Chromatography laboratories must remove fine particles from samples before injection, because their columns block easily. They need a disposable syringe filter. The analyst locks it onto a filled syringe, presses the sample through into a vial and throws the filter away.

Samples are water, methanol, ethanol and acetonitrile, at up to 50 °C. The filter must wet without pre-treatment, and nothing may pass round its filtering layer. Some users autoclave it once, empty, at 121 °C for 20 minutes. Filter types must be told apart by colour, but no pigment may touch the sample.

We plan five million a year. The maker is a laboratory-disposables firm with clean rooms, a toolroom, extrusion, thermoforming, moulding, printing, joining and packing lines. Its suppliers cover resins, elastomers, filter media, adhesives, and turned and stamped metal parts.

| Need | Target or limit |
|---|---|
| Retention | 0.22 µm |
| Filtering face open to the sample | at least 2.5 cm² |
| Pressure, room temperature | 5 bar in use; 10 bar without leak or burst |
| Liquid left after the filtering layer, before an air purge | at most 150 µL |
| Size | at most 32 mm across, 30 mm long |
| Mass, as waste | at most 4 g |
| Inlet, ISO 80369-7 female Luer lock | mouth 4.270–4.315 mm, 6% taper, at least 7.5 mm deep; two-start right-hand thread, lead 5 mm, 7.73–7.83 mm over crests, root at most 6.73 mm |
| Outlet, ISO 80369-7 male Luer slip | tip 3.925–3.990 mm, 6% taper, at least 7.5 mm long |
| Vial | outlet enters a 6 mm mouth by at least 10 mm |
| Syringe lock | bears 35 N pull and 150 N·mm, turned by gloved fingers |
| Factory cost | at most €0.20 |

---

## What a thumb can do to it

A 10 mL syringe has a bore of about 14.5 mm, or 165 mm². At 5 bar the plunger force is 0.5 × 165 = 83 N, a very hard push. Pressure is therefore the main load, and the 10 bar proof case sizes the housing.

An area of 2.5 cm² needs a clear opening of 17.8 mm. I take 19 mm, which gives π/4 × 19² = 284 mm². The housing seal must lie outside the membrane's clamped edge, so I put it at 24 mm. At 5 bar the halves are then pushed apart by 0.5 × π/4 × 24² = 226 N, and at 10 bar by 452 N.

## Choices that solvent, heat and cost settle

| Choice | Taken | Alternative | Why it loses |
|---|---|---|---|
| Filtering layer | nylon membrane | hydrophilic PTFE | It works, but costs more against a €0.20 limit |
| | | cellulose acetate | Acetonitrile attacks it |
| Housing plastic | medical PP | polystyrene | Acetonitrile attacks it, and it softens below 121 °C |
| Closure | weld, then a moulded ring | screwed halves with an O-ring | Clamp, O-ring, thread and wall need about 7 mm a side: 17.8 + 14 = 31.8 mm, just inside the limit, with a gasket and a tightening step to pay for |
| | | moulded ring alone | Its melt could run between the halves to the membrane |
| Weld form | shear joint | small melting ridge | PP freezes quickly, so a thin film of melt can leave gaps |

The colour rule also favours a ring. The wetted halves stay natural, and only the outer ring carries pigment.

## Holding the membrane up without storing sample

The membrane lies on eight concentric ribs in the outlet half, at 1.0 mm pitch. They are 0.55 mm wide at the root and 0.36 mm at the top, so the usual gap is 0.64 mm. The widest opening is about 1.1 mm, where a radial channel meets the outermost groove. A loose screen would also support the membrane, but it is another piece to buy and place.

Eight radial channels lead to the bore. A post on a bridge supports the membrane there and leaves two arc slots for the liquid.

The grooves are only 0.35 mm deep. They hold about 65 µL after the ribs are deducted. The bore and slots add about 48 µL, for a total near 115 µL.

On the inlet side, eight channels and four rings of ribs spread the sample. These ribs stop 0.1 mm above the membrane, so they leave its upper face open. They also catch it if the plunger is drawn back.

## Two seals at the membrane's edge

A leak past the edge defeats the product, so the 1.5 mm margin is sealed twice. A PP bead, 0.6 mm wide and 0.08 mm high, melts into the pores at 20.4 mm diameter. PP melts well below nylon, so the membrane survives.

The lands also pinch the edge. Their gap falls from 0.14 mm at the opening to 0.10 mm at the bead and 0.06 mm at the rim. The hardest squeeze lies outside the heat seal, where a crack can't become a bypass.

## A weld that stops at the right height

The inlet half is a plug in the outlet's rim. It overlaps the rim by 0.3 mm a side over 1.0 mm of depth, and ultrasonic welding melts this overlap. With the plug's sloping shoulder, the melt is about 76 × (0.3 × 1.0 + 0.03) = 25 mm³. A trap below the weld takes about 17 mm³ and one above it about 18 mm³.

Eight guide ribs centre the plug before melting starts. It comes to rest on a ridge 0.2 mm above the membrane's seat. Two moulded steps therefore set the pinch, and the welder doesn't. The ridge also keeps melt away from the membrane.

The weld's shear area is about 75 mm², so 226 N gives 3 MPa and the proof load 6 MPa.

## Discs that slope towards the middle

I treat the outlet disc as a plain plate, free to tilt at 12 mm radius. The stress peaks near 7 mm radius, where the disc is 2.26 mm thick: 0.375 × 0.5 × (3.4 × 12² − 2.2 × 7²)/2.26² = 14 MPa at 5 bar and 28 MPa at 10 bar. PP yields near 30 MPa. The bore raises the stress, while the shank, rim and ring lower it. If the ring's lip doesn't fuse, the 1.5 mm left at its rebate would see about 40 MPa at 10 bar by the same sum. A stress model must therefore settle the disc's thickness before the burst test. Both outer faces slope by 5°, which puts thickness where bending is greatest. Flat discs of the full middle thickness would add about 0.25 cm³, or 0.2 g of waste.

## The ring as grip, clamp and colour

The ring is 29 mm across and 6 mm high, and laps over both halves. At 150 N·mm, each of two fingers supplies 150/29 = 5.2 N along the rim, so I add no knurl unless trials in wet gloves show slip. The bond on the inlet half's back alone covers 129 mm² at 11.4 mm mean radius. Its shear is 150/(129 × 11.4) = 0.1 MPa, so keys aren't needed.

## Luer ends that can be moulded

The inlet mouth is 4.30 mm, with about 10 mm of clear taper above the port cross. The thread measures 7.78 mm over its crests. An unscrewing mould would give a continuous thread but adds a rotating mechanism. I use two slides, and each thread start fades into the collar before it reaches their split.

The outlet has a 3.96 mm tip, an 8 mm cone and a 5.4 mm shank. It enters a 6 mm mouth by about 11.2 mm before the root fillet touches.

## Materials and processes at five million a year

| Piece | Material | Process | What it asks of the shape |
|---|---|---|---|
| Outlet half | PP medical, natural | injection moulding, straight pull | drafted bore and ribs; no split along the cone |
| Inlet half | PP medical, natural | injection moulding, two slides | interrupted thread; taper on one pin |
| Rim ring | PP medical, purple | injection moulding round the welded halves | same plastic to fuse; thin, fairly even wall |
| Membrane | nylon 6 | bought disc, 22 × 0.14 mm, 0.22 µm | plain round seat, 22.3 mm |

## Assembly

1. Set the outlet half with its ribs up.
2. Lay the membrane in its seat and heat-seal it.
3. Lower the inlet half on its guides and weld. The sound ends 0.1 mm early, and holding pressure closes the molten joint onto the stop.
4. Mould the ring round the capsule.
5. Test with air, print and pack.

## Check against the brief

| Target | Verdict |
|---|---|
| 0.22 µm, no bypass | Pore size met by the bought disc; edge seal to be tested |
| 2.5 cm² | Met: 2.84 cm² open to the sample |
| 5 and 10 bar | Not shown: 14 and 28 MPa by the plate sum, the second too near 30 MPa; stress model, then burst test |
| 150 µL | Met: about 115 µL |
| 32 × 30 mm | Met: 29 × 26.6 mm |
| 4 g | Met: 3.85 cm³ × 0.905 g/cm³ = 3.5 g |
| Luer sizes | Met as drawn: 4.30 mm mouth, 7.78 mm thread, 6.7 mm thread root, 3.96 mm tip; tapers 10 and 8 mm long. The mouth has only 0.015 mm to its upper limit, so trial mouldings must set the pin size |
| Vial entry, 10 mm | Met: 11.2 mm |
| 35 N, 150 N·mm | To be tested; the full-width middles of the two threads alone, 2 × 2.6 × 1.2 = 6 mm², would see 35/6 = 6 MPa |
| Solvents at up to 50 °C, wetting, autoclave | To be tested |
| Colour without contact | Met: the pigmented ring lies outside the weld |
| €0.20 | Not costed; membrane, moulding and assembly must be priced before release. Nylon, a gasket-free closure and a straight-pull outlet serve it |

These weak spots stay open:

- The edge squeeze is only 0.08 mm. Moulding scatter may take 0.02 mm of it and 5 bar another 0.04 mm, an estimate still to be tested. The heat seal is there for that reason. At 10 bar the loss would be 0.02 + 0.08 = 0.10 mm, more than the squeeze, so the heat seal must be shown to hold alone or the discs made stiffer.
- Rib tops cover about a quarter of the membrane's underside.
- There is no pressure relief. A rising plunger force or a slowing flow is the only sign of clogging. The same 83 N on a 3 mL syringe, about 59 mm², makes 14 bar, past the proof pressure. The buyer must be asked to allow a 10 mL minimum, printed on the pack.
- The filter must come off before the plunger is drawn back, and the pack must say so.
- A wet membrane holds back air to about 3.6 bar, so a purge takes about 0.36 × 165 = 59 N.

design.py (build123d, millimetres) builds the pieces and their assembly, and ends with product, the parts list, where each made piece names the folder of its shop programs. Its other words: bodies: what moves as one, the first standing still; joins: how the copies of a body hold; flexible: thin and springy; order: each copy with the way it comes from, and how far; in_place: wound, tied or threaded where it sits; yearly: how many are made in a year; spec: the ratings, loads, sizes and flows of such a product.

FILE: design.py
"""Syringe filter: a nylon membrane between two welded PP halves, with a rim ring moulded over them."""
from math import asin, atan2, cos, degrees, hypot, radians, sin, tan

from build123d import *


# All pieces are built on the Z axis, inlet up, with z = 0 at the membrane's underside.
DRAFT, PIN_DRAFT, DETAIL_DRAFT, RIB_DRAFT = 1.0, 0.5, 5.0, 15.0
LEAN, BLEND = 0.1, 0.2  # short steps: their draft as a length, and the radius of their corners

# Rim ring
RING_D, RING_H, WINDOW_D, RECESS = 29.0, 6.0, 21.0, 1.0  # the recess goes down to the inlet face
RING_EDGE, WINDOW_EDGE, SEAM_STEP = 1.0, 0.4, 0.05  # the step is the parting line

# Discs
FACE, CROWN = 2.7, 5.0  # height of the inlet face at the window, and its slope up to the middle in degrees; the outlet face rises alike
FLANGE_D, FLANGE_EDGE, LIP_T = 26.8, 0.4, 0.8  # the outlet's flange, and the ring's lip, which lies flush in a rebate behind it

# Membrane and its edge seal
OPEN_D = 19.0  # 2.8 cm2 of working area
MEMBRANE_D, MEMBRANE_T, SEAT_D = 22.0, 0.14, 22.3  # the disc leaves room for the stop, the weld and the ring
BEAD_D, BEAD_W, BEAD_H = 20.4, 0.6, 0.08  # drawn as moulded: the heat seal melts all of it into the pores
PINCH = 0.06  # the lands close from the membrane's full thickness at the chamber to this at its edge
STOP_D, STOP_H = 23.1, 0.2  # ridge round the seat: the inlet half lands on it, which sets the pinch and shuts out the flash

# Ultrasonic shear joint: the inlet half is a plug in the outlet's rim
WELD_D, WELD_GRIP, WELD_L, WELD_LEAD = 24.0, 0.3, 1.0, 30.0  # drawn as moulded: the grip, on each side, melts
RIM_H, FENCE_H, TRAP_W, TRAP_EDGE = 2.0, 0.6, 0.25, 0.3  # flash traps lie under the weld, and over it inside a fence
GUIDES, GUIDE_D, GUIDE_PLAY = 8, 1.2, 0.05  # ribs that centre the plug in the rim before the weld starts

# Ribs and channels
CHANNELS, CHANNEL_W = 8, 0.5
INLET_RIBS, INLET_RIB_W = [3.1 + 1.6 * i for i in range(4)], 0.6
INLET_ROOM, INLET_RIB_H = 0.45, 0.35
CROSS_W, CROSS_H = 0.7, 0.8  # cross in the inlet port
OUTLET_RIBS, OUTLET_RIB_W, OUTLET_ROOM = [1.5 + 1.0 * i for i in range(8)], 0.55, 0.35
SUPPORT_D, BRIDGE_W, BRIDGE_H = 0.9, 0.6, 0.8  # membrane support over the outlet bore

# Inlet: female Luer lock, ISO 80369-7
LUER_TAPER = 0.06
MOUTH_D, MOUTH_EDGE, INLET_L = 4.3, 0.25, 8.2  # length beyond the ring
NECK_D, NECK_FILLET = 6.4, 1.0
COLLAR_D, COLLAR_H = 6.7, 2.2
THREAD_D, LEAD, STARTS = 7.78, 5.0, 2
THREAD_ROOT, THREAD_CREST, RUN_OUT = 1.2, 0.7, 0.5
FADE_L, FADE_W = 10.0, 6.2  # within this oval the thread sinks into the collar, short of the mould's split

# Outlet: male Luer slip, ISO 80369-7
TIP_D, TIP_EDGE, BORE_D, OUTLET_L = 3.96, 0.4, 2.2, 12.4  # length beyond the ring
CONE_L, SHOULDER_L, SHANK_D, SHANK_FILLET = 8.0, 0.5, 5.4, 1.5  # root of the cone

RING_R, WINDOW_R, FLANGE_R, OPEN_R = RING_D / 2, WINDOW_D / 2, FLANGE_D / 2, OPEN_D / 2
MEMBRANE_R, STOP_R, WELD_R, PLUG_R = MEMBRANE_D / 2, STOP_D / 2, WELD_D / 2, WELD_D / 2 + WELD_GRIP
RING_TOP = FACE + RECESS
RING_FOOT = RING_TOP - RING_H
MOUTH_Z, TIP_Z, SEAM_Z = RING_TOP + INLET_L, RING_FOOT - OUTLET_L, RING_FOOT + RING_EDGE
CEILING = MEMBRANE_T + INLET_ROOM
BORE_Z = -OUTLET_ROOM - BRIDGE_H


def rise(run, angle=DRAFT):
    return run * tan(radians(angle))


def on_face(r, side):
    """(r, z) on a disc's outer face; side is 1 for the inlet half, -1 for the outlet half."""
    return r, (FACE if side > 0 else RING_FOOT) + side * rise(WINDOW_R - r, CROWN)


def corners(section, *points):
    """The vertices of a section that lie nearest to the given (r, z)."""
    return [section.vertices().sort_by_distance((r, z, 0))[0] for r, z in points]


# (r, z) of what the ring covers: the plug's back, on which the horn bears, and the outlet's fence, flange and rebate.
PLUG_BACK = [(PLUG_R, RIM_H), (PLUG_R, FACE - rise(PLUG_R - WINDOW_R)), on_face(WINDOW_R, 1)]
FENCE_Z, REBATE_Z = RIM_H + FENCE_H, RING_FOOT + LIP_T
FENCE = [(PLUG_R + TRAP_W, RIM_H), (PLUG_R + 2 * TRAP_W, FENCE_Z), (FLANGE_R - rise(FENCE_Z), FENCE_Z)]
REBATE = [(FLANGE_R - rise(-REBATE_Z), REBATE_Z), (WINDOW_R + LEAN, REBATE_Z)]
FLANGE = [*FENCE, (FLANGE_R, 0), *REBATE, on_face(WINDOW_R, -1)]


def round_flange(section):
    """Rounds the fence and the rebate, in the outlet half and in the ring alike."""
    fillet(corners(section, *REBATE), FLANGE_EDGE)
    fillet(corners(section, *FENCE), BLEND)


def arc_ribs(radii, width, root, top):
    """Concentric ribs from the level root to top, parted by the radial channels."""
    lean, gap = rise(abs(top - root), RIB_DRAFT), CHANNEL_W / 2
    with BuildPart() as ribs:
        with BuildSketch(Plane.XZ):
            for r in radii:
                a, b = r - width / 2, r + width / 2
                with BuildLine():
                    Polyline((a, root), (b, root), (b - lean, top), (a + lean, top), close=True)
                make_face()
        revolve()
        with BuildSketch(*[Plane.XZ.rotated((0, 0, i * 360 / CHANNELS)) for i in range(CHANNELS)]):
            Polygon((-gap, root), (gap, root), (gap + lean, top), (-gap - lean, top), align=None)
        extrude(amount=OPEN_R, mode=Mode.SUBTRACT)
    return ribs.part


def guides():
    """Round ribs under the plug's shoulder, with a lead-in at their ends."""
    with BuildPart() as ribs:
        with BuildSketch(Plane.XY.offset(STOP_H)):
            with PolarLocations(WELD_R - rise(RIM_H) - GUIDE_PLAY - GUIDE_D / 2, GUIDES, 180 / GUIDES):
                Circle(GUIDE_D / 2)
        extrude(amount=RIM_H - WELD_L, taper=-DRAFT)
        chamfer(ribs.edges().group_by(Axis.Z)[0], LEAN)
    return ribs.part


def lock_thread():
    """Two right-hand starts, one on each side of the YZ plane, that run out at both ends."""
    root, crest = NECK_D / 2, THREAD_D / 2
    flank = (THREAD_ROOT - THREAD_CREST) * (THREAD_D - NECK_D) / (THREAD_D - COLLAR_D)
    low, high = MOUTH_Z - COLLAR_H, MOUTH_Z
    start = (low + high - LEAD) / 2
    with BuildPart() as thread:
        with BuildLine() as path:
            Helix(LEAD, LEAD, root, center=(0, 0, start))
        with BuildSketch(Plane.XZ), Locations((0, start)):
            a, b = (THREAD_CREST + flank) / 2, THREAD_CREST / 2
            Polygon((root, -a), (crest, -b), (crest, b), (root, a), align=None)
        sweep(path=path.line, is_frenet=True)
        with BuildSketch(Plane.XZ):
            a, b = root - LEAN, crest + LEAN
            Polygon((a, low), (b, low + RUN_OUT), (b, high - LEAN - RUN_OUT), (a, high - LEAN), align=None)
        revolve(mode=Mode.INTERSECT)
        with BuildSketch(Plane.XY.offset(start)):
            Ellipse(FADE_L / 2, FADE_W / 2)
        extrude(amount=LEAD, mode=Mode.INTERSECT)
    return [thread.part.rotate(Axis.Z, i * 360 / STARTS) for i in range(STARTS)]


def make_inlet_half():
    neck, collar, foot = NECK_D / 2, COLLAR_D / 2, MOUTH_Z - COLLAR_H
    port = (MOUTH_D - LUER_TAPER * (MOUTH_Z - CEILING)) / 2
    shoulder = (PLUG_R - rise(WELD_L), RIM_H - WELD_L)
    trap = (STOP_R + LEAN, shoulder[1] - rise(shoulder[0] - STOP_R - LEAN, WELD_LEAD))
    with BuildPart() as half:
        with BuildSketch(Plane.XZ) as section:
            with BuildLine():
                Polyline((port, CEILING), (OPEN_R - LEAN, CEILING), (OPEN_R, MEMBRANE_T), (MEMBRANE_R, PINCH),
                         (MEMBRANE_R + LEAN, STOP_H), (STOP_R, STOP_H), trap, shoulder, *PLUG_BACK, on_face(neck, 1),
                         (neck, foot - LEAN), (collar, foot), (collar, MOUTH_Z), (MOUTH_D / 2, MOUTH_Z), close=True)
            make_face()
            fillet(corners(section, on_face(neck, 1)), NECK_FILLET)
            fillet(corners(section, (collar, MOUTH_Z), (MOUTH_D / 2, MOUTH_Z)), MOUTH_EDGE)
            fillet(corners(section, (OPEN_R - LEAN, CEILING), (OPEN_R, MEMBRANE_T)), BLEND)
        revolve()
        add(guides())
        add(lock_thread())
        add(arc_ribs(INLET_RIBS, INLET_RIB_W, CEILING, CEILING - INLET_RIB_H))
        with BuildSketch(Plane.XY.offset(CEILING)):
            Rectangle(MOUTH_D, CROSS_W)
            Rectangle(CROSS_W, MOUTH_D)
        extrude(amount=CROSS_H, taper=DETAIL_DRAFT)
    return half.part


def make_outlet_half():
    cone_z, shank = TIP_Z + CONE_L, SHANK_D / 2
    bore = BORE_D / 2 - rise(BORE_Z - TIP_Z, PIN_DRAFT)
    trap = (WELD_R - rise(RIM_H), 0)
    with BuildPart() as half:
        with BuildSketch(Plane.XZ) as section:
            with BuildLine():
                Polyline((bore + LEAN, -OUTLET_ROOM), (OPEN_R - LEAN, -OUTLET_ROOM), (OPEN_R, 0), (SEAT_D / 2, 0),
                         (SEAT_D / 2 + rise(STOP_H, DETAIL_DRAFT), STOP_H), (STOP_R, STOP_H), (STOP_R + LEAN, 0), trap, (WELD_R, RIM_H),
                         *FLANGE, on_face(shank, -1), (shank - rise(RING_FOOT - cone_z), cone_z + SHOULDER_L),
                         ((TIP_D + LUER_TAPER * CONE_L) / 2, cone_z), (TIP_D / 2, TIP_Z), (BORE_D / 2, TIP_Z), (bore, BORE_Z),
                         close=True)
            make_face()
            fillet(corners(section, on_face(shank, -1)), SHANK_FILLET)
            fillet(corners(section, (TIP_D / 2, TIP_Z)), TIP_EDGE)
            fillet(corners(section, (OPEN_R - LEAN, -OUTLET_ROOM), (OPEN_R, 0)), BLEND)
            fillet(corners(section, trap), TRAP_EDGE)
            round_flange(section)
            with BuildLine():
                bead = ThreePointArc(((BEAD_D - BEAD_W) / 2, 0), (BEAD_D / 2, BEAD_H), ((BEAD_D + BEAD_W) / 2, 0))
                Line(bead @ 1, bead @ 0)
            make_face()
        revolve()
        add(arc_ribs(OUTLET_RIBS, OUTLET_RIB_W, -OUTLET_ROOM, 0))
        # The bridge and its post leave two arc slots into the bore.
        with BuildSketch(Plane.XY.offset(BORE_Z)):
            Rectangle(BORE_D + BRIDGE_W, BRIDGE_W, rotation=180 / CHANNELS)
        extrude(amount=BRIDGE_H, taper=DETAIL_DRAFT)
        with BuildSketch(Plane.XY.offset(BORE_Z)):
            Circle(SUPPORT_D / 2)
        extrude(amount=-BORE_Z, taper=DETAIL_DRAFT)
    return half.part


def make_membrane():
    """A flat disc as bought; drawn as fitted, with its edge pinched between the lands."""
    with BuildPart() as membrane:
        with BuildSketch(Plane.XZ):
            Polygon((0, 0), (MEMBRANE_R, 0), (MEMBRANE_R, PINCH), (OPEN_R, MEMBRANE_T), (0, MEMBRANE_T), align=None)
        revolve()
    return membrane.part


def make_rim_ring():
    heel, flare = RING_R - SEAM_STEP, WINDOW_R + rise(RECESS, DETAIL_DRAFT)
    with BuildPart() as ring:
        with BuildSketch(Plane.XZ) as section:
            with BuildLine():
                Polyline((flare, RING_TOP), (RING_R - rise(RING_TOP - SEAM_Z), RING_TOP), (RING_R, SEAM_Z), (heel, SEAM_Z),
                         (heel - rise(RING_EDGE), RING_FOOT), *FLANGE[::-1], *PLUG_BACK, close=True)
            make_face()
            fillet(corners(section, (RING_R, RING_TOP), (RING_R, RING_FOOT)), RING_EDGE)
            fillet(corners(section, (flare, RING_TOP)), WINDOW_EDGE)
            round_flange(section)
        revolve()
    return ring.part


HEEL_R = RING_R - SEAM_STEP - RING_EDGE
ACROSS, ALONG = HEEL_R - (TIP_D / 2 - TIP_EDGE), SEAM_Z - (TIP_Z + TIP_EDGE)
TILT = atan2(ALONG, ACROSS) - asin((RING_EDGE - TIP_EDGE) / hypot(ALONG, ACROSS))
SPIN = 175
POSE = Pos(0, 0, HEEL_R * sin(TILT) - SEAM_Z * cos(TILT) + RING_EDGE) * Rot(0, -degrees(TILT), 0) * Rot(0, 0, SPIN)
AXIS = [-sin(TILT), 0, cos(TILT)]


def place(x, y, z):
    return list((POSE * Pos(x, y, z)).position)


if __name__ == "__main__":
    assembly = Compound(children=[
        POSE * make_outlet_half(),  # Outlet half-1
        POSE * make_membrane(),  # Membrane-1
        POSE * make_inlet_half(),  # Inlet half-1
        POSE * make_rim_ring(),  # Rim ring-1
    ])

BY_RING = {"grip": "Rim ring-1", "at": place(0, RING_R, 0), "source": "worked"}

product = {
    "name": "Nylon syringe filter, 0.22 µm",
    "yearly": 5_000_000,
    "pieces": {
        "Outlet half": {"folder": "outlet_half", "material": "PP medical", "finish": "frosted clear"},
        "Membrane": {"bought": "porous nylon filter membrane, disc 22 x 0.14, pores 0.22 µm", "material": "PA6",
                     "finish": "white plastic", "grams": 0.02, "flexible": True},
        "Inlet half": {"folder": "inlet_half", "material": "PP medical", "finish": "frosted clear"},
        "Rim ring": {"folder": "rim_ring", "material": "PP medical", "finish": "#4f3585 plastic"},
    },
    "bodies": {"filter": ["Outlet half-1", "Membrane-1", "Inlet half-1", "Rim ring-1"]},
    "joins": [
        ["Membrane-1", "Outlet half-1", "weld"],  # heat seal: the bead's PP melts into the pores, the nylon doesn't melt
        ["Inlet half-1", "Outlet half-1", "weld"],  # ultrasonic: the sound ends 0.1 short of the stop, and the hold closes the molten joint onto it
        ["Rim ring-1", "Inlet half-1", "overmould"],
        ["Rim ring-1", "Outlet half-1", "overmould"],
    ],
    "order": [
        {"put": ["Outlet half-1"]},
        {"put": ["Membrane-1"], "from": AXIS, "travel": 10},
        {"put": ["Inlet half-1"], "from": AXIS, "travel": 10},
        {"put": ["Rim ring-1"], "in_place": "poured"},
    ],
    "spec": {
        "grams": 3.5,
        "mates": [["Inlet half-1", "luer female lock"], ["Outlet half-1", "luer male"]],
        "wetted": ["Inlet half-1", "Membrane-1", "Outlet half-1"],
        "meets": ["water", "ethanol", "autoclave"],
        "range_c": [4, 121],  # filters up to 50 C; 121 C is one autoclave cycle, unloaded
        "bar": 5,
        "flows": [{"of": "water", "bar": 5, "in": place(0, 0, MOUTH_Z - 1), "out": place(0, 0, TIP_Z + 1)}],
        "loads": [
            # the outlet half takes the pressure through the membrane, which lies on its ribs
            {"in": "Inlet half-1", "bar": 5},
            {"in": "Outlet half-1", "bar": 5},
            {"on": "Inlet half-1", "newtons": 35, "way": AXIS, "at": place(THREAD_D / 2, 0, MOUTH_Z - COLLAR_H / 2)},
        ],
        "acts": [
            {"act": "lift", "mate": "bench", "from": 0, "to": 50, **BY_RING, "by": ["weight"], "curve": [[0, 0.03], [50, 0.03]]},
            {"act": "luer lock", "mate": "luer male lock", "from": 0, "to": 180, **BY_RING,
             "by": ["the syringe's cone wedging in the inlet taper", "thread friction"],
             "curve": [[0, 2], [145, 5], [160, 40], [180, 100]]},
            {"act": "luer slip", "mate": "luer female", "from": 0, "to": 5.5, **BY_RING,
             "by": ["the outlet cone wedging in the hub"], "curve": [[0, 0], [5, 0.5], [5.5, 25]]},
            {"act": "syringe plunger", "mate": "10 ml syringe", "from": 0, "to": 60, "source": "worked",
             "by": ["back pressure", "plunger friction"], "curve": [[0, 0], [1, 8], [4, 17], [54, 30], [60, 55]]},
            {"act": "luer slip off", "mate": "luer female", "from": 5.5, "to": 0, **BY_RING,
             "by": ["the outlet cone wedging in the hub"], "curve": [[5.5, 20], [5, 0.5], [0, 0]]},
            {"act": "luer lock off", "mate": "luer male lock", "from": 180, "to": 0, **BY_RING,
             "by": ["the syringe's cone wedging in the inlet taper", "thread friction"],
             "curve": [[180, 70], [160, 25], [145, 4], [0, 2]]},
        ],
    },
}
